**Background**

We assemble small electrical parts under contract and build our own production machines. One job joins a plug to a bush, and today it is done by hand between two machines. We need an enclosed automatic assembly machine to do it unattended. We will build 12 a year.

The plug has a head 6 mm in diameter and 7 long on a shank 4 in diameter and 8 long. The bush is 6 in diameter and 17 long. The shank's last 3 mm are tight, and seating takes up to 200 N.

**Goals**

- Finish at least 6 parts a minute and check that each left.
- Drop finished parts into a bin behind the machine, its rim 300 mm above the floor, with the guard shut.
- Leave room to add at least one more work station later.
- Let people clear jams from the front and the right end. The operator stands at the rear.

**Constraints**

- The machine in front presents parts upright, 7 mm proud of pockets whose tops are 983 mm above the floor. There are two rows of three at 45 mm pitch, parallel to our front. The rows are 40 mm apart, with the bushes in the farther one. The group's centre is 315 mm before our front face and 503 mm from our cabinet's left end.
- Over that machine we may reach out 650 mm.
- Otherwise the limits are 2,500 mm long, 1,350 deep, 1,900 high and 1,000 kg.
- It is moved by fork truck, then rolled into place.
- Supply: single-phase 220 V, 3 kW connected at most; compressed air at 0.6 MPa.
- Indoors, 10 to 40 °C. Dust and dropped parts must stay out of the electrics.
- IEC 60204-1 applies. An opened door, a stop button or either neighbouring machine's guard must stop all motion. Stop buttons are needed at the operator's place and at both ends.
- The maker has machining, sheet-metal, welding and control-wiring shops, and buys in castings, mouldings, extrusions, coatings and automation components.

**Design reasoning**

**What the brief comes down to**

Six parts a minute leaves 10 s each. The parts arrive in two rows parallel to our front, 315 mm outside it. Each bush must stand upright while a plug is started in it and then pressed with 200 N. The heaviest moving load is the fetching head, about 12 kg at 1 m/s, or 6 J.

**Fetching from the machine in front**

1. *Six grippers on one straight axis.* The head takes all six parts in one trip, through a front bay that has no door. The pick centre and the farther of two set-down places are 721 mm apart, so the axis has 780 mm between buffers.

2. *A toothed belt, not a screw.* A 16 mm screw of 20 mm lead must turn at 3,000 rpm for 1 m/s. At about 950 mm between supports it would whirl near 2,900 rpm. A 20-tooth, 5 mm pitch pulley moves 100 mm a turn, so a 400 W servo reaches the same speed through a 5:1 gearhead. It gives 1.27 N m x 5 x 0.93 / 15.9 mm = 370 N.
   - At the 500 N peak, 12 kg stops from 1 m/s in 12 mm, plus a little for the rotor. The limit sensors trip 20 mm before the buffers.
   - Each span is tensioned to 500 N so that neither goes slack. The shaft then carries 1,000 N between bearings 44 mm apart: 11 N m on 14 mm diameter, or 41 MPa.

3. *Two size 20 rails, 120 mm apart.* The swivel's axis lies 303 mm to one side. At rest, even with all 12 kg there, the couple is 36 N m, or 300 N a block, against a 21 kN rating. Braking at 500 N adds up to 500 N x 278 mm = 139 N m of twist, which is still to be checked against the blocks' moment rating.

4. *A braced stand.* The bed rests on welded 40 x 5 tube. A 45 degree brace cuts the overhang at the pick from 395 mm beyond the front post to 125 mm beyond the brace.

5. *A quarter turn either way.* The next station moves only in depth and height, so its six pockets must lie in one line. The head turns one way to set down bushes at 45 mm pitch, and the other way to set plugs between them. This gives pockets every 22.5 mm. A three-position air swivel and a 75 mm air lift suffice, as neither stops anywhere else.

**Joining plug and bush**

6. *A straight carrier track, not a dial.* A dial would be shorter for these operations, but its places are fixed when it is built. A straight track takes another station along its edge. The price is 73 carriers in two lanes, four pushers and more length. The front plates also have spare M4 and M6 threads.

7. *Carriers pushed as a row.* Thirty-seven carriers of 0.23 kg need about 17 N at a friction of 0.2. A 25 mm cylinder at 0.3 MPa gives 147 N. That pressure is kept low because a jammed row takes the full force. Forks change the carriers between lanes at each end.

8. *Pins fix the position, not the row.* Length errors add up along a row. At the three working places a pin with a 3 mm point enters an 8 mm hardened bush in the carrier's sole. With the bush's lead-in it catches a carrier up to 3 mm out.

9. *Servo slides for the two stations.* Station A stops at seven depths: three bushes, three plugs and the track. An air cylinder can't do that simply. A 200 W motor on a 10 mm lead screw gives 340 N and 500 mm/s, while a carriage of about 6 kg needs 30 N at 5 m/s², plus friction. The vertical axes have 100 W motors with brakes. Station B uses the same unit, so there is one set of spares.

10. *A separate press.* A station's gripper holds a part with only 28 N a jaw, so the plug would slip through it under 200 N. A 25 mm cylinder at 0.5 MPa gives 245 N. The upright sees 245 N x 47 mm = 11.5 N m, under 10 MPa at its drilled section. The 8 mm steel bed gives about 0.15 mm between its supports and the upright's bending about as much, and the punch has 0.5 mm of stroke in hand. The 0.2 mm left must still be set against the tolerances of the work, carrier, punch and head; if it is too little, the punch must be made longer.

11. *Out without a door.* Station B drops the part into a floorless pocket. A shuttle slides it along a ledge, past a sensor, into a 32 mm tube that leaves through the rear cover. A second sensor, whose lens fills a hole in the tube's floor just inside that cover, sees the part leave; the first alone would miss a jam in the tube. A feeler checks that returned carriers are empty.

**Standing, guarding and stopping**

12. *A heavy table on a tube frame.* The 15 mm steel plate weighs 2.2 x 1.1 x 0.015 x 7,850 = 285 kg and carries all the working units. Cross tubes lie under the stand and the portal. Four feet level the machine. The castors hang 15 mm clear until the feet are wound up, and any three carry 1,200 kg.

13. *Clear guards in T-slot profile.* Three doors at the front and two at the right end reach the work places. The open bay is closed by the neighbouring machine's guard, so nothing starts until its link cable is in.

14. *One stop circuit.* Three stop buttons, five door switches and both neighbours' guards open a two-channel relay. It dumps the air and has the drives brake at once, and drops them 0.3 s later. Dropped while moving, the head could coast into its buffers at 1 m/s; braked, it stops in 2 x 12 mm / 1 m/s = 24 ms. Brakes hold the station lifts, and a pilot check valve holds the head.

**How the pieces are made at 12 machines a year**

- Frames: sawn square tube and laser-cut plate, welded. Pads under the axis plates are welded on 2 mm too thick, then faced to one plane, because welding distorts the tubes.
- Panels and covers: laser-cut or punched sheet, most of it folded. Washers pack the 2 mm seam to suit each bay as welded, and a hollow rubber strip, which takes 1 to 3.5 mm, closes it. There are no louvres, which would let dust in: the cabinet breathes through two filtered fans. Sealant closes the 3 mm gaps at the floor's front and rear edges, the folded corners, the tacked seams of the air panel's recesses, the dump valve's lead in its grommet and the ring round the chute in the table. Foam tape 1 mm thick, which isn't drawn, seals the side and rear covers.
- Carriages, blocks and cylinder brackets: 6061 plate, milled and anodised. No moulds or casting patterns are needed.
- Carriers: milled to one length and hard anodised black, except on their ends and bores.
- Track strips: milled aluminium on a steel bed. One round hole locates each strip and one slot aligns it. Over 490 mm and 20 K the metals differ by 0.11 mm; the slot allows 0.97 either way. The farthest screw needs 0.26 mm of room: 525 mm x 11.5e-6 x 20 K = 0.12 mm for warmth, and 0.14 for two drilled holes. The usual 4.5 mm hole would leave 0.25, so these are drilled 5 mm, which gives 0.5.
- Shafts, punch and locator pins: turned and ground.
- Bought: motors, gearhead, screws, guides, cylinders, grippers, valves and controls.

**Cables and hoses**

The head has a wrapped bundle with a free loop. Each station has one conduit arching from mast to shelf, and the infeed shuttle has an energy chain. Membrane grommets close the table's cable holes.

**Assembly and service**

1. Weld and paint the base and seal its floor; fit feet, castors, panels and electrical plate.
2. Bolt on the table, then the bench-built track, and fit the shuttles.
3. Align the portal, screw it down and ream its feet with the table for dowels. Fit both stations.
4. Set and dowel the stand likewise; add the axis, head and belt. Tension the belt.
5. Fit the feeler station, guard, doors and roof; route cables and tubes, then fit the outer covers.
6. Test earthing, air and stops, then teach the positions.

The side and rear covers unscrew from outside. The servo drives face the rear cover, which slides off along the chute. The front panels are screwed from inside, so a cover must come off first.

**Check against the brief**

| Target | Verdict |
|---|---|
| 6 parts a minute | To be tested. Station A needs about 5 s a part; refilling the nest adds 5 s per three, so about 6.7 s |
| 200 N seating | Force met: 245 N, or about 220 N if a tenth is lost to friction. Not yet shown that the punch always reaches the seat, with 0.2 mm of stroke left for tolerances |
| Pick-up position | Met, 10 mm before the limit sensor and 503 mm from the left end; the finger tips come down to 985 mm, 2 mm above the pockets |
| Reach over the neighbour, 650 mm | Met: 587 mm |
| 2,500 x 1,350 x 1,900 mm | Met: 2,268 x 1,198 x 1,727 over handles, feet, plugs and chute |
| 1,000 kg | Estimated 900 kg; to be weighed |
| 220 V, 3 kW | To be measured, as there is no margin: the connected load is put at 3 kW, of which the motors give 1,000 W at the shaft and the 24 V supply 240 W |
| Air at 0.6 MPa | Met: regulated down to 0.5 and 0.3 MPa |
| Bin rim at 300 mm | Met: the chute ends 371 mm up |
| Part seen leaving | To be tested: one sensor sees each part on the ledge, 36 mm before the chute's centre, and another in the tube, 40 mm before the rear cover; a part that doesn't reach the second halts the machine. After a fall of 0.55 m it passes at 3.3 m/s at most, and covers the lens for at least 6 mm / 3.3 m/s = 1.8 ms, so this sensor has a fast input |
| Another station | To be tested: 260 mm of track is free between two legs ahead of station A, but the holes for the station and its locator must be drilled there |
| Jam access | To be tested: from the front doors the rear lane is 681 mm in, past the shuttles and portal. The track's left end lies behind the doorless bay, its crossing 321 mm beyond the nearest door opening; if a hand can't clear it from there, the guard needs a further door |
| Fork truck and rolling | Rolling met: any three castors carry 1,200 kg. Lifting to be tested, as the cantilever stands beside the truck |
| 10 to 40 °C | The strips' slots and screw holes allow it; the whole machine to be tested |
| Dust and dropped parts | To be tested: membranes, the panels' strips, a gasket round the chute, foam tape and sealant close the cabinet. Without louvres, the two filtered fans must still be shown to cool it at 40 °C |
| Stops and IEC 60204-1 | Buttons, inputs and a relay that lets the drives brake provided. Missed at the doors, and not yet shown for the neighbours' guards, as the weak spots tell; stopping time and circuit to be tested. Start and reset sit 600 and 550 mm up, and the standard asks for at least 600, so the lower button must move up the panel |

Weak spots:

- The doors have magnetic catches, not locks, so everything must stop before a hand arrives. All five need switches that stay locked until everything stands still; their room on the rails above the doors, and the signal that frees them, have to be worked out. For the neighbours' guards, which we can't lock, the drives brake at once, but the time until everything rests, air cylinders included, must be worked out against a hand's reach. It must count the relay's 0.3 s, as the PLC that brakes the drives is no safety device: if it fails, the head can run on for 1 m/s x 0.3 s = 300 mm before its drive is dropped.
- Dumping the air can let the grippers drop their parts. This is still open: they are double-acting, and need springs or check valves that keep them shut, which the model doesn't have.

**Hands at the doors**

The locking door switches aren't yet in the model that follows. They hold up its release, and so does the stopping time for the neighbours' guards.

design.py (build123d, millimetres) builds the pieces and their assembly, and ends with product, the parts list, where each made piece names the folder of its shop programs. Its other words: bodies: what moves as one, the first standing still; joins: how the copies of a body hold; joints: a tree, each at 0 in the pose drawn; stops: copies that meet at the end of a range; couples: gears, screws, belts and cables; followers: pushed along until they touch; cables: drawn only; order: each copy with the way it comes from, and how far; show: about six seconds of the product at work; yearly: how many are made in a year; spec: the ratings, loads, sizes and flows of such a product; drives: what moves each axis; tools: tool points with their payload. Part 1 of 6:

FILE: design.py
"""Enclosed automatic assembly machine: a belt transfer with six grippers, two servo stations, a press and a carrier track.

x runs along the cabinet, y from its front face to the rear, z up. Each unit has a frame of its own, named in its section.
A section gives the unit's sizes, its screwed joints, its pieces, and last the order in which they are fitted.
"""

import functools
import math
from collections import defaultdict
from contextlib import contextmanager
from dataclasses import dataclass, replace

from build123d import *


# ---------------------------------------------------------------- materials and finishes

STEEL, SHEET_STEEL, STAINLESS, GALVANISED = "mild steel S235", "steel DC01", "stainless steel 304", "galvanised steel DX51D"
ALU, EXTRUDED, ACETAL, ACRYLIC, TOOL_STEEL = "aluminium 6061-T6", "aluminium 6063-T6", "acetal (POM)", "acrylic", "tool steel O1"
SHAFT_STEEL, BRONZE, ROOFING = "steel C45", "phosphor bronze", "aluminium 5052-H32"
GREEN, PALE, BLACK, BRIGHT = "#6c947e paint", "#d2d4d9 paint", "black plastic", "aluminium"

# ---------------------------------------------------------------- features

X, Y, Z = Vector(1, 0, 0), Vector(0, 1, 0), Vector(0, 0, 1)
ORIGIN = (0, 0, 0)
CUT = Mode.SUBTRACT
PITCH = {3: 0.5, 4: 0.7, 5: 0.8, 6: 1, 8: 1.25, 10: 1.5, 12: 1.75, 16: 2}  # ISO coarse threads
CORE = {3: 2.5, 4: 3.3, 5: 4.2, 6: 5, 8: 6.8, 10: 8.5, 12: 10.2, 16: 14}  # tap drills
CLEAR = {3: 3.4, 4: 4.5, 5: 5.5, 6: 6.6, 8: 9, 10: 11}  # ISO 273 clearance holes
SPOT = {3: 6.5, 4: 8.2, 5: 9.5, 6: 11, 8: 15, 10: 18}  # counterbores
SINK = 2.24  # ISO 10642 head diameter over thread diameter
LEAD_IN = 0.5
SLOT_PLAY = 0.15  # in a milled and anodised slot; what stands in it is pushed against one wall before it is tightened


def both(half, middle=0):
    return (middle - half, middle + half)


def row(count, pitch, middle=0):
    return [middle + (k - (count - 1) / 2) * pitch for k in range(count)]


def grid(xs, ys, zs):
    """Every point that these coordinates give; each is a number or several."""
    xs, ys, zs = (v if isinstance(v, (tuple, list)) else [v] for v in (xs, ys, zs))
    return [Vector(x, y, z) for x in xs for y in ys for z in zs]


def at(origin=ORIGIN, z=Z, x=None):
    """The place whose own z and x point these ways."""
    return Plane(origin, x if x is not None else X if abs(z.X) < 0.9 else Y, z).location


def placed(place, point):
    return (place * Location(Vector(point))).position


def turned(place, way):
    return placed(place, way) - place.position


def block(xs, ys, zs, mode=Mode.ADD):
    with Locations((sum(xs) / 2, sum(ys) / 2, sum(zs) / 2)):
        Box(*(abs(b - a) for a, b in (xs, ys, zs)), mode=mode)


def boss(d, length, points, way, mode=Mode.ADD):
    with Locations(*[at(p, way) for p in points]):
        Cylinder(d / 2, length, align=(Align.CENTER, Align.CENTER, Align.MIN), mode=mode)


def drill(d, depth, points, way):
    boss(d, depth, points, way, CUT)


def seat(d, depth, point, way):
    """A bore that something fits, with its lead-in."""
    drill(d, depth, [point], way)
    with Locations(at(point, way)):
        Cone(d / 2 + LEAD_IN, d / 2, LEAD_IN, align=(Align.CENTER, Align.CENTER, Align.MIN), mode=CUT)


def outline(plane, corners):
    """A sketch through corners (u, v); a third number rounds that corner."""
    with BuildSketch(plane) as sketch:
        Polygon(*[c[:2] for c in corners], align=None)
        for u, v, radius in (c for c in corners if len(c) == 3):
            fillet(sketch.vertices().sort_by_distance((u, v, 0))[0], radius)
    return sketch.sketch


def oblong(us, vs, radius=0):
    return [(us[i], vs[j], radius)[:3 if radius else 2] for i, j in ((0, 0), (1, 0), (1, 1), (0, 1))]


def prism(way, corners, span, mode=Mode.ADD):
    """An outline extruded over span along X, Y or Z; its corners are (y, z), (x, z) or (x, y)."""
    plane = Plane.YZ if way == X else Plane.XZ if way == Y else Plane.XY
    extrude(outline(Plane(way * min(span), plane.x_dir, plane.z_dir), corners), amount=abs(span[1] - span[0]), dir=way, mode=mode)


def spun(corners, mode=Mode.ADD):
    """A half section (radius, z) revolved about z."""
    revolve(outline(Plane.XZ, corners), Axis.Z, mode=mode)


def flange(plane, a, b, leg, t):
    """A square bend of inside radius t along the edge a to b of a sheet that lies on the plane, left of that edge."""
    a, b = (plane.from_local_coords(p) for p in (a, b))
    section = Plane(a, (b - a).normalized().cross(plane.z_dir), (a - b).normalized())
    with BuildSketch(section) as sketch:
        with BuildLine():
            RadiusArc((0, 0), (2 * t, 2 * t), -2 * t)
            Polyline((2 * t, 2 * t), (2 * t, leg), (t, leg), (t, 2 * t))
            RadiusArc((t, 2 * t), (0, t), t)
            Line((0, t), (0, 0))
        make_face()
    extrude(sketch.sketch, amount=(b - a).length, dir=(b - a).normalized())


def tray(plane, us, vs, t, legs):
    """A sheet on the plane with outside sizes us and vs, and legs bent up on its low v, high u, high v and low u sides (0: none)."""
    back = [2 * t * bool(leg) for leg in legs]
    corners = oblong((us[0] + back[3], us[1] - back[1]), (vs[0] + back[0], vs[1] - back[2]))
    extrude(outline(plane, corners), amount=t, dir=plane.z_dir)
    for k, leg in enumerate(legs):
        if leg:
            flange(plane, corners[k], corners[(k + 1) % 4], leg, t)


@dataclass(frozen=True)
class Bolts:
    """Like screws of one joint. They go in along way; points lie where the thread begins, grip below the heads, which are sunk so deep."""

    m: int
    length: int
    grip: float
    way: Vector
    points: list
    sunk: float = 0
    head: str = "Cap"

    @property
    def seats(self):
        return [p - self.way * self.grip for p in self.points]

    def moved(self, *places):
        return replace(self, way=turned(places[0], self.way), points=[placed(place, p) for place in places for p in self.points])

    def seen_from(self, place):
        return self.moved(place.inverse())

    def where(self, test):
        return replace(self, points=[p for p in self.points if test(p)])


def clear(*joints):
    """Clearance holes, with their counterbores or countersinks."""
    for bolts in joints:
        drill(CLEAR[bolts.m], bolts.grip, bolts.seats, bolts.way)
        if bolts.sunk:
            drill(SPOT[bolts.m], bolts.sunk, bolts.seats, -bolts.way)
        if bolts.head == "Countersunk":
            with Locations(*[at(p, bolts.way) for p in bolts.seats]):
                Cone(SINK * bolts.m / 2, bolts.m / 2, (SINK - 1) * bolts.m / 2, align=(Align.CENTER, Align.CENTER, Align.MIN), mode=CUT)


def tap(*joints, through=None):
    """Tapped holes: through a wall, or two pitches past the screw's tip and drilled two more."""
    for bolts in joints:
        deep = through or bolts.length - bolts.grip + 2 * PITCH[bolts.m]
        drill(bolts.m, deep, bolts.points, bolts.way)
        if not through:
            drill(CORE[bolts.m], deep + 2 * PITCH[bolts.m], bolts.points, bolts.way)


def thread(d, start, way, length, male=False, pitch=None):
    return {"male": male, "d": d, "pitch": pitch or PITCH[d], "from": tuple(Vector(start)), "to": tuple(Vector(start) + way * length)}


def threads(bolts, deep):
    return [thread(bolts.m, p, bolts.way, deep) for p in bolts.points]


# ---------------------------------------------------------------- parts list and fitting

PIECES, PLACES, BODIES = {}, defaultdict(list), defaultdict(list, frame=[])
JOINS, JOINTS, STOPS, COUPLES, FOLLOWERS, DRIVES, TOOLS, CABLES, ORDER = ([] for _ in range(9))
BENCH = [ORDER]  # the list of steps that is being filled


def listed(**entry):
    """Puts make_side_plate on the parts list as "Side plate"."""
    def register(make):
        make = functools.cache(make)
        make.title = make.__name__[5:].replace("_", " ").capitalize()
        PIECES[make.title] = entry if "bought" in entry else {"folder": make.__name__[5:], **entry}
        return make
    return register


def made(material=ALU, finish=BRIGHT, **more):
    return listed(material=material, finish=finish, **more)


def bought(name, material, finish, grams, **more):
    return listed(bought=name, material=material, finish=finish, grams=grams, **more)


@dataclass(frozen=True)
class Site:
    """A unit's frame in the machine, and the body that what is fitted there moves with."""

    place: Location
    body: str = "frame"

    def sub(self, place=Location(), body=None):
        return Site(self.place * place, body or self.body)

    def copy(self, make, place=Location()):
        title = make if isinstance(make, str) else make.title
        PLACES[title].append(self.place * place)
        BODIES[self.body].append(f"{title}-{len(PLACES[title])}")
        return BODIES[self.body][-1]

    def step(self, copies, side, travel=60, **more):
        BENCH[-1].append({"put": copies, "from": tuple(turned(self.place, side)), "travel": travel, **more})
        return copies

    def path(self, copies, *moves):
        BENCH[-1].append({"put": copies, "path": [tuple(turned(self.place, move)) for move in moves]})
        return copies

    def put(self, make, side, place=Location(), travel=60):
        """One copy, which comes from that side."""
        return self.step([self.copy(make, place)], side, travel)[0]

    def put_all(self, make, side, places, travel=60):
        return self.step([self.copy(make, place) for place in places], side, travel)

    def unit(self, makes, side, place=Location(), travel=60):
        """The parts of one bought unit, which come joined."""
        return self.step([self.copy(make, place) for make in makes], side, travel)

    def screw(self, *joints, beside=None, stand_off=2, **more):
        """beside: the way by which screws reach their line, so far above their holes, where it isn't open from far off."""
        for bolts in joints:
            title = f"{bolts.head} screw M{bolts.m}x{bolts.length}"
            PIECES[title] = {"bought": f"{HEADS[bolts.head]} M{bolts.m}x{bolts.length}", "finish": "stainless steel"}
            copies, out = [self.copy(title, at(p, -bolts.way)) for p in bolts.seats], bolts.length + bolts.sunk + stand_off
            if beside is None:
                self.step(copies, -bolts.way, out, **more)
            else:
                self.path(copies, bolts.way * -out, beside)

    def bolt(self, make, *joints, place=Location(), travel=60):
        """One copy, and its screws, which are given in the piece's own frame."""
        name = self.sub(place).put(make, -joints[0].way, travel=travel)
        self.sub(place).screw(*joints)
        return name

    @contextmanager
    def group(self, name, side, travel=100):
        """What is fitted inside this block is built on the bench, and then comes from that side, or by these moves."""
        BENCH.append([])
        yield
        steps = BENCH.pop()
        BENCH[-1].append({"group": name, "steps": steps})
        if isinstance(side, list):
            self.path([f"@{name}"], *side)
        else:
            self.step([f"@{name}"], side, travel)

    def joint(self, name, kind, point, axis, span=None, place=Location(), **more):
        """A joint on this body; gives the site of the body that it moves."""
        JOINTS.append({"name": name, "type": kind, "on": self.body, "moves": name, "at": tuple(placed(self.place, point)),
                       "axis": tuple(turned(self.place, axis)), **({"range": span} if span else {}), **more})
        return self.sub(place, name)


def join(how, *pairs):
    JOINS.extend([a, b, how] for a, b in pairs)


def stops(joint, span, *pairs):
    """What meets at the two ends of a joint's range; one pair may serve both."""
    STOPS.extend({"joint": joint, "at": end, "between": pair} for end, pair in zip(span, (pairs[0], pairs[-1])))


def drive(joint, by, rated, peak, speed, brake=False):
    DRIVES.append({"joint": joint, "by": by, "rated": rated, "peak": peak, "speed": speed, "brake": brake})


MACHINE = Site(Location())

# ---------------------------------------------------------------- standard parts

# Screws on moving bodies, and all that goes into a piston rod, are set with medium thread locker
HEADS = {"Cap": "ISO4762", "Button": "ISO7380", "Countersunk": "ISO10642"}
CAP_HEAD = {3: 5.5, 4: 7, 5: 8.5, 6: 10, 8: 13, 10: 16}
KEY = {3: 2.5, 4: 3, 5: 4, 6: 5, 8: 6, 10: 8}
SMALL_KEY = {3: 2, 4: 2.5, 5: 3, 6: 4, 8: 5}


def hexagon(across_flats):
    radius = across_flats / math.sqrt(3)
    return [(radius * math.cos(k * math.pi / 3), radius * math.sin(k * math.pi / 3)) for k in range(6)]


@functools.cache
def screw(head, m, length):
    """A socket screw; the face that bears on the work is z = 0."""
    r, tip = m / 2, 0.12 * m
    shank = [(0, -length), (r - tip, -length), (r, tip - length)]
    button = {3: 5.7, 4: 7.6, 5: 9.5, 6: 10.5}.get(m, 0) / 2
    top, crown = {
        "Cap": (m, [(r, 0), (CAP_HEAD[m] / 2, 0), (CAP_HEAD[m] / 2, 0.9 * m), (CAP_HEAD[m] / 2 - 0.1 * m, m)]),
        "Button": (0.55 * m, [(r, 0), (button, 0), (button, 0.08 * m), (0.8 * button, 0.33 * m), (0.42 * m, 0.55 * m)]),
        "Countersunk": (0, [(r, (1 - SINK) * r), (SINK * r, 0)]),
    }[head]
    with BuildPart() as part:
        spun([*shank, *crown, (0, top)])
        prism(Z, hexagon((KEY if head == "Cap" else SMALL_KEY)[m]), (top - (0.55 if head == "Cap" else 0.35) * m, top), CUT)
    return part.part


def ring(bore, outside, width):
    with BuildPart() as part:
        spun(oblong((bore / 2, outside / 2), (0, width)))
    return part.part


def nut(m, across_flats, height):
    with BuildPart() as part:
        prism(Z, hexagon(across_flats), (0, height))
        drill(m, height, [ORIGIN], Z)
    return part.part


DOWEL_D, DOWEL_L = 8, 24
PIN_D, PIN_L, PIN_SLIP = 4, 12, 4.02  # the small dowel, and the reamed hole that slips over it
PIN_HOLE, PIN_LOW = PIN_L / 2 + 1.5, 4  # a blind hole's depth; how far a dowel stands out that serves as an edge


def dowel(d, length):
    with BuildPart() as part:
        boss(d, length, [ORIGIN], Z)
        chamfer(part.edges().filter_by(GeomType.CIRCLE), d / 10)
    return part.part


@listed(bought=f"ISO2338 {DOWEL_D}x{DOWEL_L}")
def make_dowel():
    return dowel(DOWEL_D, DOWEL_L)


@listed(bought=f"ISO2338 {PIN_D}x{PIN_L}")
def make_small_dowel():
    return dowel(PIN_D, PIN_L)


def fit_pins(site, piece, points, out=PIN_L / 2):
    """m6 dowels, driven down into the piece's H7 holes until they stand so far out; drawn at their nominal size"""
    join("press", *[(each, piece) for each in site.put_all(make_small_dowel, Z, [Pos(p + Z * (out - PIN_L)) for p in points], 20)])


@bought("earth weld stud M5 x 12 with a 13 mm flange, unplated, with lug and nut", "mild steel", "steel", 5)
def make_weld_stud():
    with BuildPart() as part:
        spun([(0, 0), (6.5, 0), (6.5, 2), (2.5, 2), (2.5, 12), (0, 12)])
        prism(Z, hexagon(8), (3, 8))
    return part.part


EARTHED = []  # each stud's tip, a point in front of it, and the hole in the table that its lead takes, if any


def earth(site, sheet, point, way, table_hole=None):
    """An earth stud, welded to the sheet before it is coated."""
    join("weld", (site.put(make_weld_stud, way, at(point, way), 20), sheet))
    EARTHED.append([*[placed(site.place, Vector(point) + way * out) for out in (12, 35 if table_hole else 70)], table_hole])


MEMBRANE = 1


def grommet(hole, wall, shut=False):
    """A rubber grommet for a wall that stands from z = 0 up. shut: it has a membrane, which closes round what is pushed through."""
    r = hole / 2
    with BuildPart() as part:
        spun([(r - 3, -2), (r + 2, -2), (r + 2, 0), (r, 0), (r, wall), (r + 3, wall), (r + 2, wall + 2), (r - 3, wall + 2)])
        if shut:
            boss(hole - 6, MEMBRANE, [Z * (wall + 2)], -Z)
    return part.part


# ================================================================ base frame (the machine's own frame)

LENGTH, DEPTH, HEIGHT = 2200, 1100, 1720
TUBE, TUBE_WALL, TUBE_R = 40, 5, 6  # the wall takes an M5 thread
BASE_LOW, BASE_HIGH = 100, 800
BASE_MIDDLE = (BASE_LOW + BASE_HIGH) / 2
OPENING = BASE_HIGH - BASE_LOW - 2 * TUBE
BASE_X, BASE_Y = both(LENGTH / 2 - TUBE / 2), (TUBE / 2, DEPTH - TUBE / 2)  # the legs' centre lines
BASE_Z = (BASE_LOW + TUBE / 2, BASE_HIGH - TUBE / 2)
FRONT_MULLIONS, REAR_MULLIONS = (-700, 260), (-700, 700)
CROSS_X = (-880, -310, 366)  # cross members under the stand and the portal
UPRIGHT_Y = 700  # the electrical plate's two uprights
PLATE, SKIN = 12, 1.5  # pads and foot plates; sheet
TABLE_T = 15
TABLE_TOP = BASE_HIGH + TABLE_T
FOOT_PLATE, FOOT_D, FOOT_M, CASTOR_M = 90, 100, 16, 16
CASTOR_PLATE, CASTOR_IN = 150, 35
PAD = 50
SEAT_PAD, SEAT_T = (22, 50), 4  # under the axes' plates
GROMMET_HOLE, GLAND_M, MAINS_HOLE = 20, 20, (840, 820)  # the mains lead comes up through the floor
FRAME_EARTH = (530, 1030)  # the studs of the frame and of the table
FORK_X, FORK_PLATE = (-435, 527), (196, 30, 2)
PANEL_SCREW_IN, PANEL_SCREW_Z = 20, both(200)
CORNERS = [at((BASE_X[i], BASE_Y[j], 0), x=x) for i, j, x in ((0, 0, X), (1, 0, Y), (1, 1, -X), (0, 1, -Y))]  # x and y point inward

TABLE_BOLTS = Bolts(8, 25, TABLE_T, -Z, grid(row(4, 400, -20), (TUBE + PAD / 2, DEPTH - TUBE - PAD / 2), BASE_HIGH), head="Countersunk")
REAR_COVER_BOLTS = Bolts(5, 8, SKIN, -Y, grid(row(4, 440), DEPTH, BASE_Z), head="Button")
SIDE_COVER_Y, UPRIGHT_HOLES = row(3, 400), both(250)


def tube(length, side=TUBE, wall=TUBE_WALL, mitres=(0, 0)):
    """Square tube along z, its middle at the origin; a mitre of 1 makes that end longer on the +x side."""
    reach = length / 2 + side
    prism(Z, oblong(both(side / 2), both(side / 2), TUBE_R), both(reach))
    prism(Z, oblong(both(side / 2 - wall), both(side / 2 - wall), TUBE_R - wall), both(reach), CUT)
    ends = [(x, way * (length / 2 + mitre * x)) for way, mitre in zip((-1, 1), mitres) for x in both(0.75 * side)[::-way]]
    prism(Y, ends, both(side), Mode.INTERSECT)


def panel_holes(way, offset):
    """A panel's two M5 screws in the wall of an upright tube that faces this way."""
    drill(5, TUBE_WALL, [way * TUBE / 2 + offset * (PANEL_SCREW_IN - TUBE / 2) + Z * z for z in PANEL_SCREW_Z], -way)


@made(STEEL, GREEN)
def make_base_leg():
    """Drilled on both inner faces, so that one piece serves all corners."""
    with BuildPart() as part:
        tube(BASE_HIGH - BASE_LOW)
        panel_holes(X, Y)
        panel_holes(Y, X)
    return part.part


@made(STEEL, GREEN)
def make_base_front_rail():
    with BuildPart() as part:
        tube(LENGTH - 2 * TUBE)
    return part.part


@made(STEEL, GREEN)
def make_base_rear_rail():
    with BuildPart() as part:
        tube(LENGTH - 2 * TUBE)
        tap(REAR_COVER_BOLTS.where(lambda p: p.Z < BASE_MIDDLE).seen_from(at((0, BASE_Y[1], BASE_Z[0]), X)), through=TUBE_WALL)
    return part.part


@made(STEEL, GREEN)
def make_base_cross_tube():
    with BuildPart() as part:
        tube(DEPTH - 2 * TUBE)
    return part.part


@made(STEEL, GREEN)
def make_base_side_rail():
    with BuildPart() as part:
        tube(DEPTH - 2 * TUBE)
        drill(5, TUBE_WALL, grid(TUBE / 2, 0, SIDE_COVER_Y), -X)
    return part.part


@made(STEEL, GREEN)
def make_base_mullion():
    with BuildPart() as part:
        tube(OPENING)
        panel_holes(X, Y)
        panel_holes(-X, Y)
    return part.part


@made(STEEL, GREEN)
def make_base_upright():
    with BuildPart() as part:
        tube(OPENING)
        drill(5, TUBE_WALL, grid(0, TUBE / 2, UPRIGHT_HOLES), -Y)
    return part.part


@made(STEEL, GREEN)
def make_foot_plate():
    half, far = TUBE / 2, FOOT_PLATE - TUBE / 2
    with BuildPart() as part:
        prism(Z, [(x, y, TUBE_R) for x, y in ((-half, -half), (far, -half), (far, half), (half, far), (-half, far))], (-PLATE, 0))
        drill(FOOT_M, PLATE, [ORIGIN], -Z)
    return part.part


@made(STEEL, GREEN)
def make_castor_plate():
    with BuildPart() as part:
        prism(Z, [(10, 0), (CASTOR_PLATE, 0), (CASTOR_PLATE, 20), (20, CASTOR_PLATE), (0, CASTOR_PLATE), (0, 10)], (0, PLATE))
        drill(CASTOR_M, PLATE, [(CASTOR_IN + 20, CASTOR_IN + 20, 0)], Z)
    return part.part


@made(STEEL, GREEN)
def make_table_pad():
    with BuildPart() as part:
        block(both(PAD / 2), both(PAD / 2), (-PLATE, 0))
        drill(TABLE_BOLTS.m, PLATE, [ORIGIN], -Z)
    return part.part


@made(STEEL, GREEN)
def make_seat_pad():
    """Welded on 2 mm too thick; the pads under one plate are then faced to one plane, and drilled with their tubes"""
    with BuildPart() as part:
        block(both(SEAT_PAD[0] / 2), both(SEAT_PAD[1] / 2), (0, SEAT_T))
        drill(CLEAR[5], SEAT_T, [ORIGIN], Z)
    return part.part


@made(STEEL, GREEN)
def make_fork_guard():
    with BuildPart() as part:
        prism(Z, oblong(both(FORK_PLATE[0] / 2), both(FORK_PLATE[1] / 2), 2), (0, FORK_PLATE[2]))
    return part.part


@made(SHEET_STEEL, GREEN)
def make_floor_sheet():
    with BuildPart() as part:
        block(both(LENGTH / 2 - TUBE + 10), both(DEPTH / 2 - TUBE - 1), (0, SKIN))
        for x in CROSS_X[1:]:
            prism(Z, oblong(both(TUBE / 2 + 1, x), both(TUBE / 2 + 1, UPRIGHT_Y - DEPTH / 2), 5), (0, SKIN), CUT)  # the upright's weld closes it
        drill(GLAND_M + 0.5, SKIN, [(MAINS_HOLE[0], MAINS_HOLE[1] - DEPTH / 2, 0)], Z)
    return part.part


FOOT = "levelling foot M16 x 100, base 100, with rubber pad and lock nut, 800 kg"
FOOT_PAD, FOOT_STEM = 8, (40, 130)


@bought(FOOT, "mild steel", "chrome", 620, threads=[thread(FOOT_M, (0, 0, FOOT_STEM[0] + 10), Z, FOOT_STEM[1] - FOOT_STEM[0] - 10, True)])
def make_levelling_foot():
    with BuildPart() as part:
        spun([(0, FOOT_PAD), (FOOT_D / 2, FOOT_PAD), (FOOT_D / 2, FOOT_PAD + 8, 5), (20, FOOT_STEM[0] - 2, 12), (FOOT_M / 2, FOOT_STEM[0]),
              (FOOT_M / 2, FOOT_STEM[1]), (0, FOOT_STEM[1])])
        boss(22, 12, [(0, 0, FOOT_STEM[0] - 2)], Z)
    return part.part


@bought(FOOT, "rubber", "#d9663a rubber", 70)
def make_foot_pad():
    with BuildPart() as part:
        boss(FOOT_D + 4, FOOT_PAD, [ORIGIN], Z)
    return part.part


@bought(FOOT, "mild steel", "zinc steel", 30)
def make_foot_nut():
    with BuildPart() as part:
        prism(Z, hexagon(24), (BASE_LOW - PLATE - 13, BASE_LOW - PLATE))
        drill(FOOT_M, BASE_LOW, [ORIGIN], Z)
    return part.part


CASTOR = "heavy-duty stem castor 65 x 40, M16 x 15, 400 kg"  # any three carry the machine
CASTOR_AXLE, CASTOR_W = Vector(18, 0, -58), 40


@bought(CASTOR, "mild steel", "zinc steel", 620, threads=[thread(CASTOR_M, ORIGIN, Z, 15, True)])
def make_castor_fork():
    inside = CASTOR_W / 2 + 1
    with BuildPart() as part:
        boss(70, 16, [ORIGIN], -Z)
        boss(CASTOR_M, 15, [ORIGIN], Z)
        for s in (-1, 1):
            prism(Y, [(-20, -15), (22, -15), (32, -68, 6), (8, -68, 6)], (s * inside, s * (inside + 5)))
        boss(12, 2 * inside, [CASTOR_AXLE - Y * inside], Y)
    return part.part


@bought(CASTOR, "PA6", BLACK, 150)
def make_castor_wheel():
    with BuildPart() as part:
        boss(65, CASTOR_W, [CASTOR_AXLE - Y * CASTOR_W / 2], Y)
        fillet(part.edges().filter_by(GeomType.CIRCLE), 4)
        drill(12, CASTOR_W, [CASTOR_AXLE - Y * CASTOR_W / 2], Y)
    return part.part


def fit_base():
    """The frame is MIG welded and painted as one, then stood on its feet."""
    site, middle = MACHINE, Pos(0, 0, BASE_MIDDLE)
    with site.group("base frame", Z):
        legs = site.put_all(make_base_leg, Z, [corner * middle for corner in CORNERS])
        rails, crosses = {}, {}
        for z in BASE_Z:
            if z == BASE_Z[1]:  # the floor and the uprights stand on the lower ring
                floor = site.put(make_floor_sheet, Z, Pos(0, DEPTH / 2, BASE_LOW + TUBE), OPENING + TUBE)
                uprights = {x: site.put(make_base_upright, Z, Pos(x, UPRIGHT_Y, BASE_MIDDLE)) for x in CROSS_X[1:]}
                join("weld", *[(floor, crosses[x, BASE_Z[0]]) for x in BASE_X], *[(uprights[x], crosses[x, BASE_Z[0]]) for x in uprights])
                earth(site, floor, (*FRAME_EARTH, BASE_LOW + TUBE + SKIN), Z)
            for y, make, ends in zip(BASE_Y, (make_base_front_rail, make_base_rear_rail), (legs[:2], legs[2:])):
                rails[y, z] = site.put(make, Z, at((0, y, z), X))
                join("weld", *[(rails[y, z], leg) for leg in ends])
            for x in (*BASE_X, *CROSS_X):
                crosses[x, z] = site.put(make_base_side_rail if x in BASE_X else make_base_cross_tube, Z, at((x, DEPTH / 2, z), Y, X * math.copysign(1, x)))
                ends = legs[::3] if x == BASE_X[0] else legs[1:3] if x == BASE_X[1] else [rails[y, z] for y in BASE_Y]
                join("weld", *[(crosses[x, z], end) for end in ends])
        for corner, leg in zip(CORNERS, legs):
            x, y = round(corner.position.X), round(corner.position.Y)
            plate = site.put(make_castor_plate, -Z, corner * Pos(TUBE / 2, TUBE / 2, BASE_LOW + TUBE_R))
            join("weld", (plate, rails[y, BASE_Z[0]]), (plate, crosses[x, BASE_Z[0]]))
            join("weld", (site.put(make_foot_plate, -Z, corner * Pos(0, 0, BASE_LOW)), leg))
        for y, xs, facing in zip(BASE_Y, (FRONT_MULLIONS, REAR_MULLIONS), (X, -X)):
            for mullion in site.put_all(make_base_mullion, facing.cross(Z), [at((x, y, BASE_MIDDLE), x=facing) for x in xs]):
                join("weld", *[(mullion, rails[y, z]) for z in BASE_Z])
        for x in CROSS_X[1:]:
            join("weld", (uprights[x], crosses[x, BASE_Z[1]]))
        for p in TABLE_BOLTS.points:
            join("weld", (site.put(make_table_pad, Z, Pos(p)), rails[BASE_Y[p.Y > DEPTH / 2], BASE_Z[1]]))
        for x in FORK_X:
            join("weld", (site.put(make_fork_guard, -Y, at((x, 0, BASE_Z[0]), -Y)), rails[BASE_Y[0], BASE_Z[0]]))
        for corner in CORNERS:  # the castors, which hang clear of the floor, are drawn fixed
            site.unit([make_castor_fork, make_castor_wheel], -Z, corner * Pos(TUBE + CASTOR_IN, TUBE + CASTOR_IN, BASE_LOW + TUBE_R) * Rot(0, 0, 45))
            site.unit([make_levelling_foot, make_foot_pad, make_foot_nut], -Z, corner)


# ================================================================ panels (origin: middle of the outer face; y points into the cabinet)

PANEL_LEG, PANEL_GAP = 30, 2  # flanges; the seam all round, which washers pack at the screws
PANEL_STRIP = (2 * SKIN, 12)  # the rubber strip that closes the seam, between the flange's bend and the washers
PANEL_FACE = Plane(ORIGIN, X, Y)
VENT_BAY, WIDE_BAY, AIR_BAY = (b - a - TUBE for a, b in zip((BASE_X[0], *FRONT_MULLIONS), (*FRONT_MULLIONS, BASE_X[1])))
SIDE_BAY = DEPTH - 2 * TUBE
GRILLE, FAN_T, FAN_HOLE = 118, 38, 108
RATING_PLATE, RATING_AT = (100, 53, 0.8), (-115, 0, 271)
RECESS_W = 622
SWITCH_Z, SWITCH_DEEP = (146, 256), 45
VALVE_Z, VALVE_DEEP = (-273, 98), 170
SWITCH_WALL, VALVE_WALL = SKIN + SWITCH_DEEP, SKIN + VALVE_DEEP
ISOLATOR_AT, ISOLATOR_HOLE = Vector(222, SWITCH_WALL, 196), 46
BLANK, BLANK_X, BLANK_Z = 32, row(4, 77, -86), 190
SOCKET_AT, SOCKET_M = grid(-335, 0, (-122, -230)), 16
PLUG_HOLE = 22
PLUG_AT = [Vector(353, 0, 272), Vector(75, VALVE_WALL, -232)]
LEAD_AT = Vector(56, VALVE_WALL, -82)
SIDE_HOLES = [(25, 218), (35, -42), (25, -208)]  # (y, z) in the recesses' right walls
TUBE_SLOTS = [((-285, 15), (-118, -92)), ((-285, -130), (-253, -233))]
VALVE_PITCH = 16
MANIFOLDS = {14: Pos(-105, VALVE_WALL, -22), 6: Pos(-185, VALVE_WALL, -172)}
AIR_SET_AT = Pos(205, VALVE_WALL, -85)
WALL_WAY = 14  # the air set's tube and lead pass the wall, and the manifolds are fed from behind
AIR_SET_WAYS = [placed(AIR_SET_AT, p) for p in ((-122, 0, 0), (58, 0, 45))]
MANIFOLD_WAYS = [placed(MANIFOLDS[valves], X * x) for valves, x in ((14, 60), (14, -60), (6, 0))]
LINE_PLUG, LINE_PLUG_AT = (50, 26, 16), grid(-45, (92, 122, 152), VALVE_Z[0])  # they lie behind the coiled cables
SCREEN, SCREEN_HOLE, SCREEN_AT = (204, 146), (192, 134), Vector(-30, 0, 210)  # operator's side
BUTTON_HOLE, STOP_AT, BUTTON_AT = 22.5, Vector(112, 0, 262), grid(112, 0, (150, 100))
SIDE_STOP_AT = Vector(380, -SKIN, STOP_AT.Z)  # a further stop button round each front corner

SIDE_COVER_BOLTS = Bolts(5, 8, SKIN, Y, grid(SIDE_COVER_Y, 0, both((OPENING + TUBE) / 2)), head="Button")
FAN_BOLTS = Bolts(4, 45, FAN_T + SKIN, -Y, grid(both(52.5), 0, both(52.5)))
BLANK_BOLTS = Bolts(3, 5, SKIN, Y, grid([x + s for x in BLANK_X for s in both(22)], SWITCH_WALL + SKIN, BLANK_Z), head="Button")
ISOLATOR_BOLTS = Bolts(4, 8, SKIN, -Y, [ISOLATOR_AT + Vector(s, 0, s) for s in both(24)], head="Button")
AIR_SET_BOLTS = Bolts(5, 8, SKIN, -Y, grid(both(40), 0, 0), head="Button")
SCREEN_BOLTS = Bolts(4, 6, SKIN, -Y, grid(both(60), 0, both(SCREEN[1] / 2 + 4)), head="Button")


def manifold_bolts(valves):
    return Bolts(5, 8, SKIN, -Y, grid(both(valves * VALVE_PITCH / 2), 0, 0), head="Button")


def panel_bolts(bay):
    return [Bolts(5, 10, SKIN + PANEL_GAP, X * s, grid(s * bay / 2, PANEL_SCREW_IN, PANEL_SCREW_Z), head="Button") for s in (-1, 1)]


def panel_earth(bay, y=SKIN):
    return Vector(bay / 2 - 45, y, 50 - OPENING / 2)


def panel(bay):
    tray(PANEL_FACE, both(bay / 2 - PANEL_GAP), both(OPENING / 2 - PANEL_GAP), SKIN, [PANEL_LEG] * 4)
    clear(*panel_bolts(bay))


def panel_seal(bay):
    """Drawn as fitted, pressed to the seam's width"""
    with BuildPart() as part:
        for short, mode in ((0, Mode.ADD), (PANEL_GAP, CUT)):
            prism(Y, oblong(both(bay / 2 - short), both(OPENING / 2 - short)), PANEL_STRIP, mode)
    return part.part


def sealing_strip(bay):
    return bought(f"self-adhesive hollow EPDM strip 9 x 4, for seams of 1 to 3.5, cut to {2 * (bay + OPENING):.0f}", "rubber", "black rubber",
                  round((bay + OPENING) / 25))


@made(SHEET_STEEL, PALE)
def make_vent_panel():
    with BuildPart() as part:
        panel(VENT_BAY)
        drill(FAN_HOLE, SKIN, [ORIGIN], Y)
        clear(FAN_BOLTS)
    return part.part


@made(SHEET_STEEL, PALE)
def make_wide_panel():
    with BuildPart() as part:
        panel(WIDE_BAY)
    return part.part


@made(SHEET_STEEL, PALE)
def make_side_cover():  # it comes off from outside, and lays the front panels' screws open
    with BuildPart() as part:
        prism(Y, oblong(both(SIDE_BAY / 2 + 10), both(OPENING / 2 + 30), 6), (-SKIN, 0))
        drill(BUTTON_HOLE, SKIN, [SIDE_STOP_AT], Y)
        clear(SIDE_COVER_BOLTS)
    return part.part


@made(SHEET_STEEL, PALE)
def make_air_panel():
    with BuildPart() as part:
        panel(AIR_BAY)
        for zs in (SWITCH_Z, VALVE_Z):
            prism(Y, oblong(both(RECESS_W / 2), zs, 1.5), (0, SKIN), CUT)
        drill(SOCKET_M + 0.5, SKIN, SOCKET_AT, Y)
        drill(PLUG_HOLE, SKIN, PLUG_AT[:1], Y)
    return part.part


def recess(zs, wall):
    """A box behind the air panel, its back at y = wall."""
    tray(Plane((0, wall + SKIN, 0), X, -Y), both(RECESS_W / 2 + SKIN), (zs[0] - SKIN, zs[1] + SKIN), SKIN, [wall] * 4)
    drill(WALL_WAY, SKIN, [(RECESS_W / 2, y, z) for y, z in SIDE_HOLES if zs[0] < z < zs[1]], X)


@made(SHEET_STEEL, PALE)
def make_switch_recess():
    with BuildPart() as part:
        recess(SWITCH_Z, SWITCH_WALL)
        for x in BLANK_X:
            prism(Y, oblong(both(BLANK / 2, x), both(BLANK / 2, BLANK_Z), 1.5), (SWITCH_WALL, SWITCH_WALL + SKIN), CUT)
        drill(ISOLATOR_HOLE, SKIN, [ISOLATOR_AT], Y)
        clear(BLANK_BOLTS, ISOLATOR_BOLTS)
    return part.part


@made(SHEET_STEEL, PALE)
def make_valve_recess():
    with BuildPart() as part:
        recess(VALVE_Z, VALVE_WALL)
        for xs, zs in TUBE_SLOTS:
            prism(Y, oblong(xs, zs, 5), (VALVE_WALL, VALVE_WALL + SKIN), CUT)
        drill(GLAND_M + 0.5, SKIN, [LEAD_AT], Y)
        drill(PLUG_HOLE, SKIN, PLUG_AT[1:], Y)
        drill(WALL_WAY, SKIN, AIR_SET_WAYS + MANIFOLD_WAYS, Y)
        clear(AIR_SET_BOLTS.moved(AIR_SET_AT), *[manifold_bolts(n).moved(place) for n, place in MANIFOLDS.items()])
    return part.part


@made(SHEET_STEEL, PALE)
def make_blanking_strip():
    with BuildPart() as part:
        prism(Y, oblong((BLANK_X[0] - 32, BLANK_X[-1] + 32), both(24, BLANK_Z), 3), (SWITCH_WALL + SKIN, SWITCH_WALL + SKIN + 3))
        tap(BLANK_BOLTS, through=3)
    return part.part


@made(SHEET_STEEL, PALE)
def make_operator_panel():
    with BuildPart() as part:
        panel(VENT_BAY)
        prism(Y, oblong(both(SCREEN_HOLE[0] / 2, SCREEN_AT.X), both(SCREEN_HOLE[1] / 2, SCREEN_AT.Z), 1.5), (0, SKIN), CUT)
        drill(BUTTON_HOLE, SKIN, [STOP_AT, *BUTTON_AT], Y)
        clear(SCREEN_BOLTS.moved(Pos(SCREEN_AT)))
    return part.part


@made(SHEET_STEEL, PALE)
def make_rear_cover():
    with BuildPart() as part:
        prism(Y, oblong(both(REAR_MULLIONS[1] + 10), both(OPENING / 2 + 30), 6), (-SKIN, 0))
        with BuildSketch(Plane.XZ), Locations((-CHUTE_EXIT.X, CHUTE_EXIT.Z - BASE_MIDDLE)):
            SlotOverall(CHUTE_D + 10, CHUTE_D + 2, rotation=90)
        extrude(amount=SKIN, mode=CUT)
        clear(REAR_COVER_BOLTS.seen_from(at((0, DEPTH, BASE_MIDDLE), x=-X)))
    return part.part


@bought("self-adhesive EPDM sponge gasket 60 x 68 x 4, its hole cut to fit a slanting 32 mm tube", "rubber", "black rubber", 3)
def make_chute_seal():
    """In the rear cover's frame, on its inner face."""
    middle, way = Vector(-CHUTE_EXIT.X, -SKIN / 2, CHUTE_EXIT.Z - BASE_MIDDLE), Vector(0, -CHUTE_WAY.Y, CHUTE_WAY.Z)
    with BuildPart() as part:
        prism(Y, oblong(both(30, middle.X), both(34, middle.Z), 6), (0, 4))
        drill(CHUTE_D, 60, [middle - way * 30], way)
    return part.part


@sealing_strip(VENT_BAY)
def make_vent_panel_seal():
    return panel_seal(VENT_BAY)


@sealing_strip(WIDE_BAY)
def make_wide_panel_seal():
    return panel_seal(WIDE_BAY)


@sealing_strip(AIR_BAY)
def make_air_panel_seal():
    return panel_seal(AIR_BAY)


@made(STAINLESS, "stainless steel")
def make_rating_plate():
    with BuildPart() as part:
        prism(Z, oblong(both(RATING_PLATE[0] / 2), both(RATING_PLATE[1] / 2), 2), (0, RATING_PLATE[2]))
    return part.part


@bought("filter grille 118 with mat and M4 brass inserts", "ABS", "#a89d90 plastic", 60, threads=threads(FAN_BOLTS, 7))
def make_vent_grille():
    with BuildPart() as part:
        prism(Y, oblong(both(GRILLE / 2), both(GRILLE / 2), 4), (-8, 0))
        for z in row(15, 7):  # slats
            prism(X, [(-8, z - 2), (0, z + 1), (0, z + 3), (-8, z + 1)], both(GRILLE / 2 - 11), CUT)
        tap(FAN_BOLTS, through=7)
    return part.part


@bought("fan 120 x 38, 24 V 6 W, with finger guard", "PBT-GF30", BLACK, 290)
def make_cabinet_fan():  # its rotor is drawn fixed
    with BuildPart() as part:
        prism(Y, oblong(both(60), both(60), 6), (SKIN, SKIN + FAN_T))
        drill(114, FAN_T, [(0, SKIN, 0)], Y)
        boss(48, FAN_T - 4, [(0, SKIN + 4, 0)], Y)
        for x in row(11, 10):
            block(both(1, x), (SKIN + FAN_T - 2, SKIN + FAN_T), both(59))
        with Locations(*[Rot(0, 72 * k, 0) * Pos(38, 18, 0) * Rot(35, 0, 0) for k in range(5)]):
            Box(32, 1.5, 30)
        clear(FAN_BOLTS)
    return part.part


ISOLATOR = "rotary isolator 32 A, 0-1, 3-pole, plate 64 x 64 with M4 brass inserts, lockable"


@bought(ISOLATOR, "PA6", "#e2b92b plastic", 210, threads=threads(ISOLATOR_BOLTS.seen_from(Pos(ISOLATOR_AT)), 7))
def make_isolator():
    with BuildPart() as part:
        prism(Y, oblong(both(32), both(32), 5), (-9, 0))
        block(both(24), (-5, 0), (32, 44))
        boss(58, 18, [(0, -9, 0)], -Y)
        boss(ISOLATOR_HOLE - 1, 70, [ORIGIN], Y)
        block(both(3), (-27, -7), both(3), CUT)
        tap(ISOLATOR_BOLTS.seen_from(Pos(ISOLATOR_AT)), through=7)
    return part.part


@bought(ISOLATOR, "PA6", "#8c1622 plastic", 25)
def make_isolator_knob():
    with BuildPart() as part:
        boss(56, 12, [(0, -27, 0)], -Y)
        block(both(3), (-27, -7), both(3))
        prism(Y, oblong(both(6), both(27), 5), (-55, -39))
    return part.part


LINK = "circular connector GX16, 8 poles, 5 A, with angled plug"


@bought(LINK, "zinc", "chrome", 45, threads=[thread(SOCKET_M, ORIGIN, Y, 12, True, 1)])
def make_link_socket():
    with BuildPart() as part:
        boss(SOCKET_M, 12, [ORIGIN], Y)
        boss(24, 3, [ORIGIN], -Y)
        boss(21, 17, [(0, -3, 0)], -Y)
    return part.part


PLUG_WAY = Vector(math.sin(math.radians(15)), 0, -math.cos(math.radians(15)))
PLUG_HEAD, PLUG_TAIL = Vector(0, -33, 0), 72


@bought(LINK, "zinc", "#4a4b50 plastic", 60)
def make_link_plug():
    with BuildPart() as part:
        boss(28, 26, [(0, -20, 0)], -Y)
        fillet(part.edges().filter_by(GeomType.CIRCLE).sort_by(Axis.Y)[0], 5)
        for d, long in ((21, 42), (16, 58), (11, PLUG_TAIL)):
            boss(d, long, [PLUG_HEAD], PLUG_WAY)
    return part.part


@bought("rectangular line plug, 15 poles, keyed, with hood", "ABS", BLACK, 30)
def make_line_plug():
    long, wide, high = LINE_PLUG
    with BuildPart() as part:
        prism(Z, [(0, -7), (14, -wide / 2), (long - 7, -wide / 2), (long - 7, wide / 2), (14, wide / 2), (0, 7)], (0, high))
        prism(X, [(-9, 4), (9, 4), (10.5, high - 4), (-10.5, high - 4)], (long - 7, long))
    return part.part


@bought("rubber grommet 14, for 1.5 sheet", "rubber", "#c4c6cb rubber", 1)
def make_small_grommet():
    return grommet(WALL_WAY, SKIN)


@bought("blind rubber grommet 14, for 1.5 sheet", "rubber", "black rubber", 1)
def make_blind_grommet():
    return grommet(WALL_WAY, SKIN, shut=True)


def slot_seal(xs, zs):
    """A grommet for a slot in a wall that stands from y = 0; its membrane closes round the tubes."""
    grown = lambda more: oblong(both((xs[1] - xs[0]) / 2 + more), both((zs[1] - zs[0]) / 2 + more), 5 + more)
    with BuildPart() as part:
        prism(Y, grown(0), (0, SKIN))
        for ys in ((-2, 0), (SKIN, SKIN + 2)):
            prism(Y, grown(2), ys)
        prism(Y, grown(-2), (MEMBRANE - 2, SKIN + 2), CUT)
    return part.part


@bought("membrane grommet for a slot 300 x 26 in 1.5 sheet, IP54", "rubber", "black rubber", 20)
def make_long_slot_seal():
    return slot_seal(*TUBE_SLOTS[0])


@bought("membrane grommet for a slot 155 x 20 in 1.5 sheet, IP54", "rubber", "black rubber", 10)
def make_short_slot_seal():
    return slot_seal(*TUBE_SLOTS[1])


@bought("packing washer 5.3 x 15, 2 thick, from a set of 0.5 to 4", "stainless steel", "stainless steel", 2.4)
def make_packing_washer():  # chosen to suit the bay as welded
    return ring(5.3, 15, PANEL_GAP)


@bought("panel nut M16 x 1", "brass", "nickel", 4, threads=[thread(SOCKET_M, ORIGIN, Z, 4, pitch=1)])
def make_socket_nut():
    return nut(SOCKET_M, 19, 4)


@bought("rubber hole plug 22", "rubber", "#c4c6cb rubber", 3)
def make_hole_plug():
    r = PLUG_HOLE / 2
    with BuildPart() as part:
        spun([(0, -3), (r, -3), (r + 1, 0), (r, 0), (r, SKIN), (r + 2, SKIN), (r + 1.5, SKIN + 1.5), (0, SKIN + 1.5)])
    return part.part


@bought("rubber grommet 20, for 1.5 sheet", "rubber", "black rubber", 2)
def make_grommet():
    return grommet(GROMMET_HOLE, SKIN)


GLAND_THREAD = [thread(GLAND_M, ORIGIN, -Z, 9, True, 1.5)]


def gland(cable_d):
    with BuildPart() as part:
        spun([(0, -9), (GLAND_M / 2, -9), (GLAND_M / 2, 21), (7.5, 24), (0, 24)])
        for zs in ((0, 4), (9, 19)):  # body and cap nut
            prism(Z, hexagon(24), zs)
        drill(cable_d, 33, [Z * -9], Z)
    return part.part


@bought("cable gland M20 x 1.5 with strain relief, for 7 to 13 mm", "brass", "nickel", 38, threads=GLAND_THREAD)
def make_mains_gland():
    return gland(11)


@bought("nylon cable gland M20 x 1.5 with strain relief, for 6 to 12 mm", "PA6", BLACK, 9, threads=GLAND_THREAD)
def make_lead_gland():
    return gland(10)


@bought("gland nut M20 x 1.5", "brass", "nickel", 6, threads=[thread(GLAND_M, ORIGIN, Z, 4, pitch=1.5)])
def make_gland_nut():
    return nut(GLAND_M, 24, 4)


VALVES = "valve manifold with 5/2 double-solenoid valves, 24 V 0.4 W, 4 mm push-in ports, silencers"
VALVE_PORTS = (Vector(0, -48, -18), Vector(0, -40, -36))


def manifold(valves, regulator=False):
    half, last = valves * VALVE_PITCH / 2 + 12, row(valves, VALVE_PITCH)[-1]
    with BuildPart() as part:
        prism(X, [(0, -32), (-16, -32), (-22, -26), (-22, 26), (-16, 32), (0, 32)], both(half))
        if regulator:  # set to 0.3 MPa, in the last valve's place
            block(both(7.5, last), (-48, -22), (-44, 46))
            boss(14, 16, [(last, -48, 19)], -Y)
        tap(manifold_bolts(valves), through=9)
    return part.part


@bought(VALVES, "aluminium", BRIGHT, 650, threads=threads(manifold_bolts(14), 9))
def make_long_manifold():
    return manifold(14)


@bought(VALVES, "aluminium", BRIGHT, 450, threads=threads(manifold_bolts(6), 9))
def make_short_manifold():
    return manifold(6, regulator=True)


@bought(VALVES, "aluminium", "#b9b6b8 plastic", 70)
def make_solenoid_valve():
    with BuildPart() as part:
        prism(X, [(-22, -44), (-40, -44), (-40, -28), (-48, -28), (-48, 30), (-40, 30), (-40, 46), (-22, 46)], both(7.5))
        drill(4, 5, VALVE_PORTS, Y)
        drill(7, 2, [(0, -48, 0)], Y)  # manual override
    return part.part


@bought(VALVES, "brass", "brass", 6)
def make_valve_port():
    with BuildPart() as part:
        boss(13, 9, [(0, -48, 19)], -Y)
        drill(4, 6, [(0, -57, 19)], Y)
    return part.part


@bought(VALVES, "sintered bronze", "brass", 15)
def make_silencer():
    with BuildPart() as part:
        prism(Z, hexagon(14), (0, 8))
        spun([(0, 8), (6.5, 8), (3.5, 32), (0, 32)])
    return part.part


AIR_SET = "air set G3/8: filter-regulator 0.5 MPa, pressure switch and monitored two-channel 24 V dump valve with soft start"


@bought(AIR_SET, "aluminium", "#d8d6cc paint", 900, threads=threads(AIR_SET_BOLTS, 9))
def make_air_set():
    with BuildPart() as part:
        block(both(55), (-20, 0), both(14))
        prism(Z, oblong((-75, -18), (-72, -16), 8), (-24, 38))  # regulator
        prism(Z, oblong((-18, 8), (-78, -20), 3), (-42, 8))  # pressure switch
        block((-14, 4), (-78, -77), (-36, -18), CUT)  # its display
        prism(Z, oblong((8, 60), (-70, -18), 5), (-36, 40))  # dump valve
        prism(Z, oblong((-2, 56), (-62, -24), 4), (40, 92))  # its coil
        boss(22, 178, [(-95, -44, 0)], X)
        tap(AIR_SET_BOLTS, through=9)
    return part.part


@bought(AIR_SET, "acetal", "#8f8e92 plastic", 25)
def make_regulator_knob():
    with BuildPart() as part:
        boss(42, 48, [(-46, -44, 38)], Z)
        fillet(part.edges().filter_by(GeomType.CIRCLE).sort_by(Axis.Z)[-1], 9)
    return part.part


@bought(AIR_SET, "PC", "#c9cbcd plastic", 45)
def make_filter_bowl():
    with BuildPart() as part:
        boss(40, 72, [(-46, -44, -24)], -Z)
        fillet(part.edges().filter_by(GeomType.CIRCLE).sort_by(Axis.Z)[0], 14)
        boss(8, 12, [(-46, -44, -96)], -Z)
    return part.part


@bought("touch screen 7 inch with M4 brass inserts, 24 V 8 W", "ABS", "#2b2e33 plastic", 600, threads=threads(SCREEN_BOLTS, 6))
def make_touch_screen():
    with BuildPart() as part:
        prism(Y, oblong(both(SCREEN[0] / 2 + 4), both(SCREEN[1] / 2 + 10), 6), (-8, 0))
        block(both(77), (-8, -7), both(44), CUT)
        prism(Y, oblong(both(SCREEN_HOLE[0] / 2 - 1), both(SCREEN_HOLE[1] / 2 - 1), 3), (0, 30))
        tap(SCREEN_BOLTS, through=6)
    return part.part


BUTTON_THREAD = [thread(22, ORIGIN, Y, 14, True, 1)]

def push_button(cap, high):
    with BuildPart() as part:
        boss(22, 14, [ORIGIN], Y)
        boss(19, 45, [ORIGIN], Y)
        boss(29, 10, [ORIGIN], -Y)
        boss(cap, high, [(0, -10, 0)], -Y)
        fillet(part.edges().filter_by(GeomType.CIRCLE).sort_by(Axis.Y)[0], high / 3)
    return part.part


@bought("emergency stop 22 mm, mushroom 40, 2 NC, 24 V", "PA6", "red plastic", 60, threads=BUTTON_THREAD)
def make_stop_button():
    return push_button(40, 20)


@bought("push button 22 mm, 1 NO, 24 V", "PA6", "green plastic", 30, threads=BUTTON_THREAD)
def make_start_button():  # start and reset
    return push_button(23, 3)


@bought("ring nut M22 x 1", "PA6", BLACK, 2, threads=[thread(22, ORIGIN, Z, 6, pitch=1)])
def make_button_nut():
    return nut(22, 27, 6)


def bay(x, y, outward):
    return MACHINE.sub(at((x, y, BASE_MIDDLE), x=Z.cross(outward)))


VENT_SITE, AIR_SITE = bay((BASE_X[0] + FRONT_MULLIONS[0]) / 2, 0, -Y), bay((BASE_X[1] + FRONT_MULLIONS[1]) / 2, 0, -Y)
OUTLET_SITE, OPERATOR_SITE = (bay((x + mullion) / 2, DEPTH, Y) for x, mullion in zip(BASE_X, REAR_MULLIONS))
STOP_BUTTONS = []


def screw_panel(site, bay, room=60):
    joints = panel_bolts(bay)
    site.put_all(make_packing_washer, Y, [at(p, -bolts.way) for bolts in joints for p in bolts.points], 40)
    site.screw(*joints, beside=Y * room)


def fit_seal(site, make, sheet):
    """It is stuck round the flanges on the bench; the tubes' rounded edges press it flat as the panel goes in."""
    seal = site.copy(make)
    BENCH[-1].append({"put": [seal], "in_place": "wound"})
    join("glue", (seal, sheet))


def fit_stop_button(site, point):
    site.put(make_stop_button, -Y, Pos(point))
    site.put(make_button_nut, Y, at(point + Y * SKIN, Y))
    STOP_BUTTONS.append((site, point))


def fit_panels():
    """Each panel is dressed on the bench, pushed into its bay, packed and screwed from inside."""
    for site, name in ((VENT_SITE, "inlet"), (OUTLET_SITE, "outlet")):
        with site.group(f"{name} panel", -Y):
            sheet = site.put(make_vent_panel, -Y)
            earth(site, sheet, panel_earth(VENT_BAY), Y)
            fit_seal(site, make_vent_panel_seal, sheet)
            site.put(make_vent_grille, -Y)
            site.bolt(make_cabinet_fan, FAN_BOLTS)
            if site is VENT_SITE:
                join("glue", (site.put(make_rating_plate, -Y, at(RATING_AT, -Y)), sheet))
        screw_panel(site, VENT_BAY)

    site = AIR_SITE
    with site.group("air panel", -Y, 250):
        sheet = site.put(make_air_panel, -Y)
        recesses = [site.put(make, Y) for make in (make_switch_recess, make_valve_recess)]
        join("weld", *[(each, sheet) for each in recesses])  # TIG tacks
        earth(site, sheet, panel_earth(AIR_BAY), Y)
        fit_seal(site, make_air_panel_seal, sheet)
        site.put(make_blanking_strip, Y)
        join("press", site.unit([make_isolator, make_isolator_knob], -Y, Pos(ISOLATOR_AT), 130))  # on its square shaft; its quarter turn is left out
        site.screw(BLANK_BOLTS, ISOLATOR_BOLTS)
        for (valves, place), make in zip(MANIFOLDS.items(), (make_long_manifold, make_short_manifold)):
            block_site, end = site.sub(place), -valves * VALVE_PITCH / 2 - 12
            xs = row(valves, VALVE_PITCH)[:-1 if make is make_short_manifold else None]
            parts = [block_site.copy(each, Pos(x, 0, 0)) for each in (make_solenoid_valve, make_valve_port) for x in xs]
            exhausts = [at((end, -11, z), -X) for z in both(18)] + [at((-end, -11, 18), X)] * (make is make_long_manifold)
            site.step([block_site.copy(make), *parts, *[block_site.copy(make_silencer, each) for each in exhausts]], -Y, 200)
            block_site.screw(manifold_bolts(valves))
        site.unit([make_air_set, make_regulator_knob, make_filter_bowl], -Y, AIR_SET_AT, 200)
        site.screw(AIR_SET_BOLTS.moved(AIR_SET_AT))
        for p in SOCKET_AT:
            site.unit([make_link_socket, make_link_plug], -Y, Pos(p))
            site.put(make_socket_nut, Y, at(p + Y * SKIN, Y))
        site.put_all(make_hole_plug, -Y, [at(p + Y * SKIN, -Y) for p in PLUG_AT])
        site.put(make_lead_gland, -Y, at(LEAD_AT, -Y))
        site.put(make_gland_nut, Y, at(LEAD_AT + Y * SKIN, Y))
        site.put_all(make_small_grommet, Y, [at(p, Y) for p in AIR_SET_WAYS])
        site.put_all(make_blind_grommet, -X, [at((RECESS_W / 2 + SKIN, y, z), -X) for y, z in SIDE_HOLES], 20)
        for make, (xs, zs) in zip((make_long_slot_seal, make_short_slot_seal), TUBE_SLOTS):
            site.put(make, Y, Pos(sum(xs) / 2, VALVE_WALL, sum(zs) / 2))
    screw_panel(site, AIR_BAY, 260)
    join("rests", *[(plug, recesses[1]) for plug in site.path([site.copy(make_line_plug, Pos(p)) for p in LINE_PLUG_AT], Z * 15, Y * -220)])

    site = OPERATOR_SITE
    with site.group("operator panel", -Y):
        sheet = site.put(make_operator_panel, -Y)
        earth(site, sheet, panel_earth(VENT_BAY), Y)
        fit_seal(site, make_vent_panel_seal, sheet)
        fit_stop_button(site, STOP_AT)
        site.put_all(make_start_button, -Y, [Pos(p) for p in BUTTON_AT])
        site.put_all(make_button_nut, Y, [at(p + Y * SKIN, Y) for p in BUTTON_AT])
    screw_panel(site, VENT_BAY)
    site.put(make_touch_screen, -Y, Pos(SCREEN_AT))  # after the panel's screws, which it would hide from the key
    site.screw(SCREEN_BOLTS.moved(Pos(SCREEN_AT)))

    site = bay(sum(FRONT_MULLIONS) / 2, 0, -Y)
    with site.group("wide panel", -Y):
        sheet = site.put(make_wide_panel, -Y)
        earth(site, sheet, panel_earth(WIDE_BAY), Y)
        fit_seal(site, make_wide_panel_seal, sheet)
    screw_panel(site, WIDE_BAY)


# ================================================================ electrical plate (origin: middle of its face; devices stand toward -y)

MOUNT, MOUNT_T = (740, 570), 4
ELECTRIC = MACHINE.sub(at((sum(CROSS_X[1:]) / 2, UPRIGHT_Y + TUBE / 2 + MOUNT_T, BASE_MIDDLE), x=-X))
DRIVE_X, DRIVE_Z, DRIVE_SIZE = row(5, 70, 150), 170, (45, 140, 160)  # on the side of the fans
FILTER_AT = Vector(-200, 0, 170)
DIN_Z, DIN_L = (-30, -200), 620  # EN 60715 rail 35 x 7.5
DUCT_Z, DUCT_L = (55, -120), 660
EARTH_BAR, EARTH_WAYS = Pos(-150, 0, -266), grid(row(16, 8), -10, 0)
DRIVE_PLUGS = {"mains": ((-19, -7), (-5, 45)), "motor": ((-19, -7), (-70, -15)), "control": ((2, 18), (-20, 30)), "encoder": ((4, 16), (-65, -35))}
DIN_DEVICES = {  # width, height, depth, terminals in a row; x, and the rail's z
    "plc": (180, 90, 85, 22, 170, DIN_Z[0]), "extension": (120, 90, 85, 16, 10, DIN_Z[0]), "relay": (45, 100, 115, 8, -100, DIN_Z[0]),
    "protector": (45, 90, 115, 8, -156, DIN_Z[0]), "supply": (63, 125, 115, 8, -220, DIN_Z[0]), "terminals": (240, 56, 48, 40, 160, DIN_Z[1]),
    "distributor": (54, 70, 58, 5, -10, DIN_Z[1]),
    "second contactor": (45, 78, 95, 3, -70, DIN_Z[1]), "first contactor": (45, 78, 95, 3, -130, DIN_Z[1]), "breaker": (36, 82, 72, 2, -230, DIN_Z[1])}

EARTH_BAR_BOLTS = Bolts(4, 14, 10, Y, grid(both(70), 0, 0))
MOUNT_BOLTS = Bolts(5, 10, MOUNT_T, Y, grid(both((CROSS_X[2] - CROSS_X[1]) / 2), MOUNT_T, UPRIGHT_HOLES))
DRIVE_BOLTS = Bolts(4, 8, 4, Y, grid(0, 0, both(DRIVE_SIZE[2] / 2 + 7)))
FILTER_BOLTS = Bolts(4, 6, 2, Y, grid(both(62), 0, 0))
DIN_BOLTS = Bolts(4, 5, 1, Y, grid(both(DIN_L / 2 - 15), 0, 0), head="Button")


def duct_bolts(length):
    return Bolts(4, 6, 2, Y, grid(both(length / 2 - 40), 0, 0), head="Button")


@made(GALVANISED, "zinc steel")
def make_mounting_plate():
    with BuildPart() as part:
        prism(Y, oblong(both(MOUNT[0] / 2), both(MOUNT[1] / 2), 5), (0, MOUNT_T))
        clear(MOUNT_BOLTS)
        tap(DRIVE_BOLTS.moved(*[Pos(x, 0, DRIVE_Z) for x in DRIVE_X]), FILTER_BOLTS.moved(Pos(FILTER_AT)), EARTH_BAR_BOLTS.moved(EARTH_BAR),
            DIN_BOLTS.moved(*[Pos(0, 0, z) for z in DIN_Z]), duct_bolts(DUCT_L).moved(*[Pos(0, 0, z) for z in DUCT_Z]), through=MOUNT_T)
    return part.part
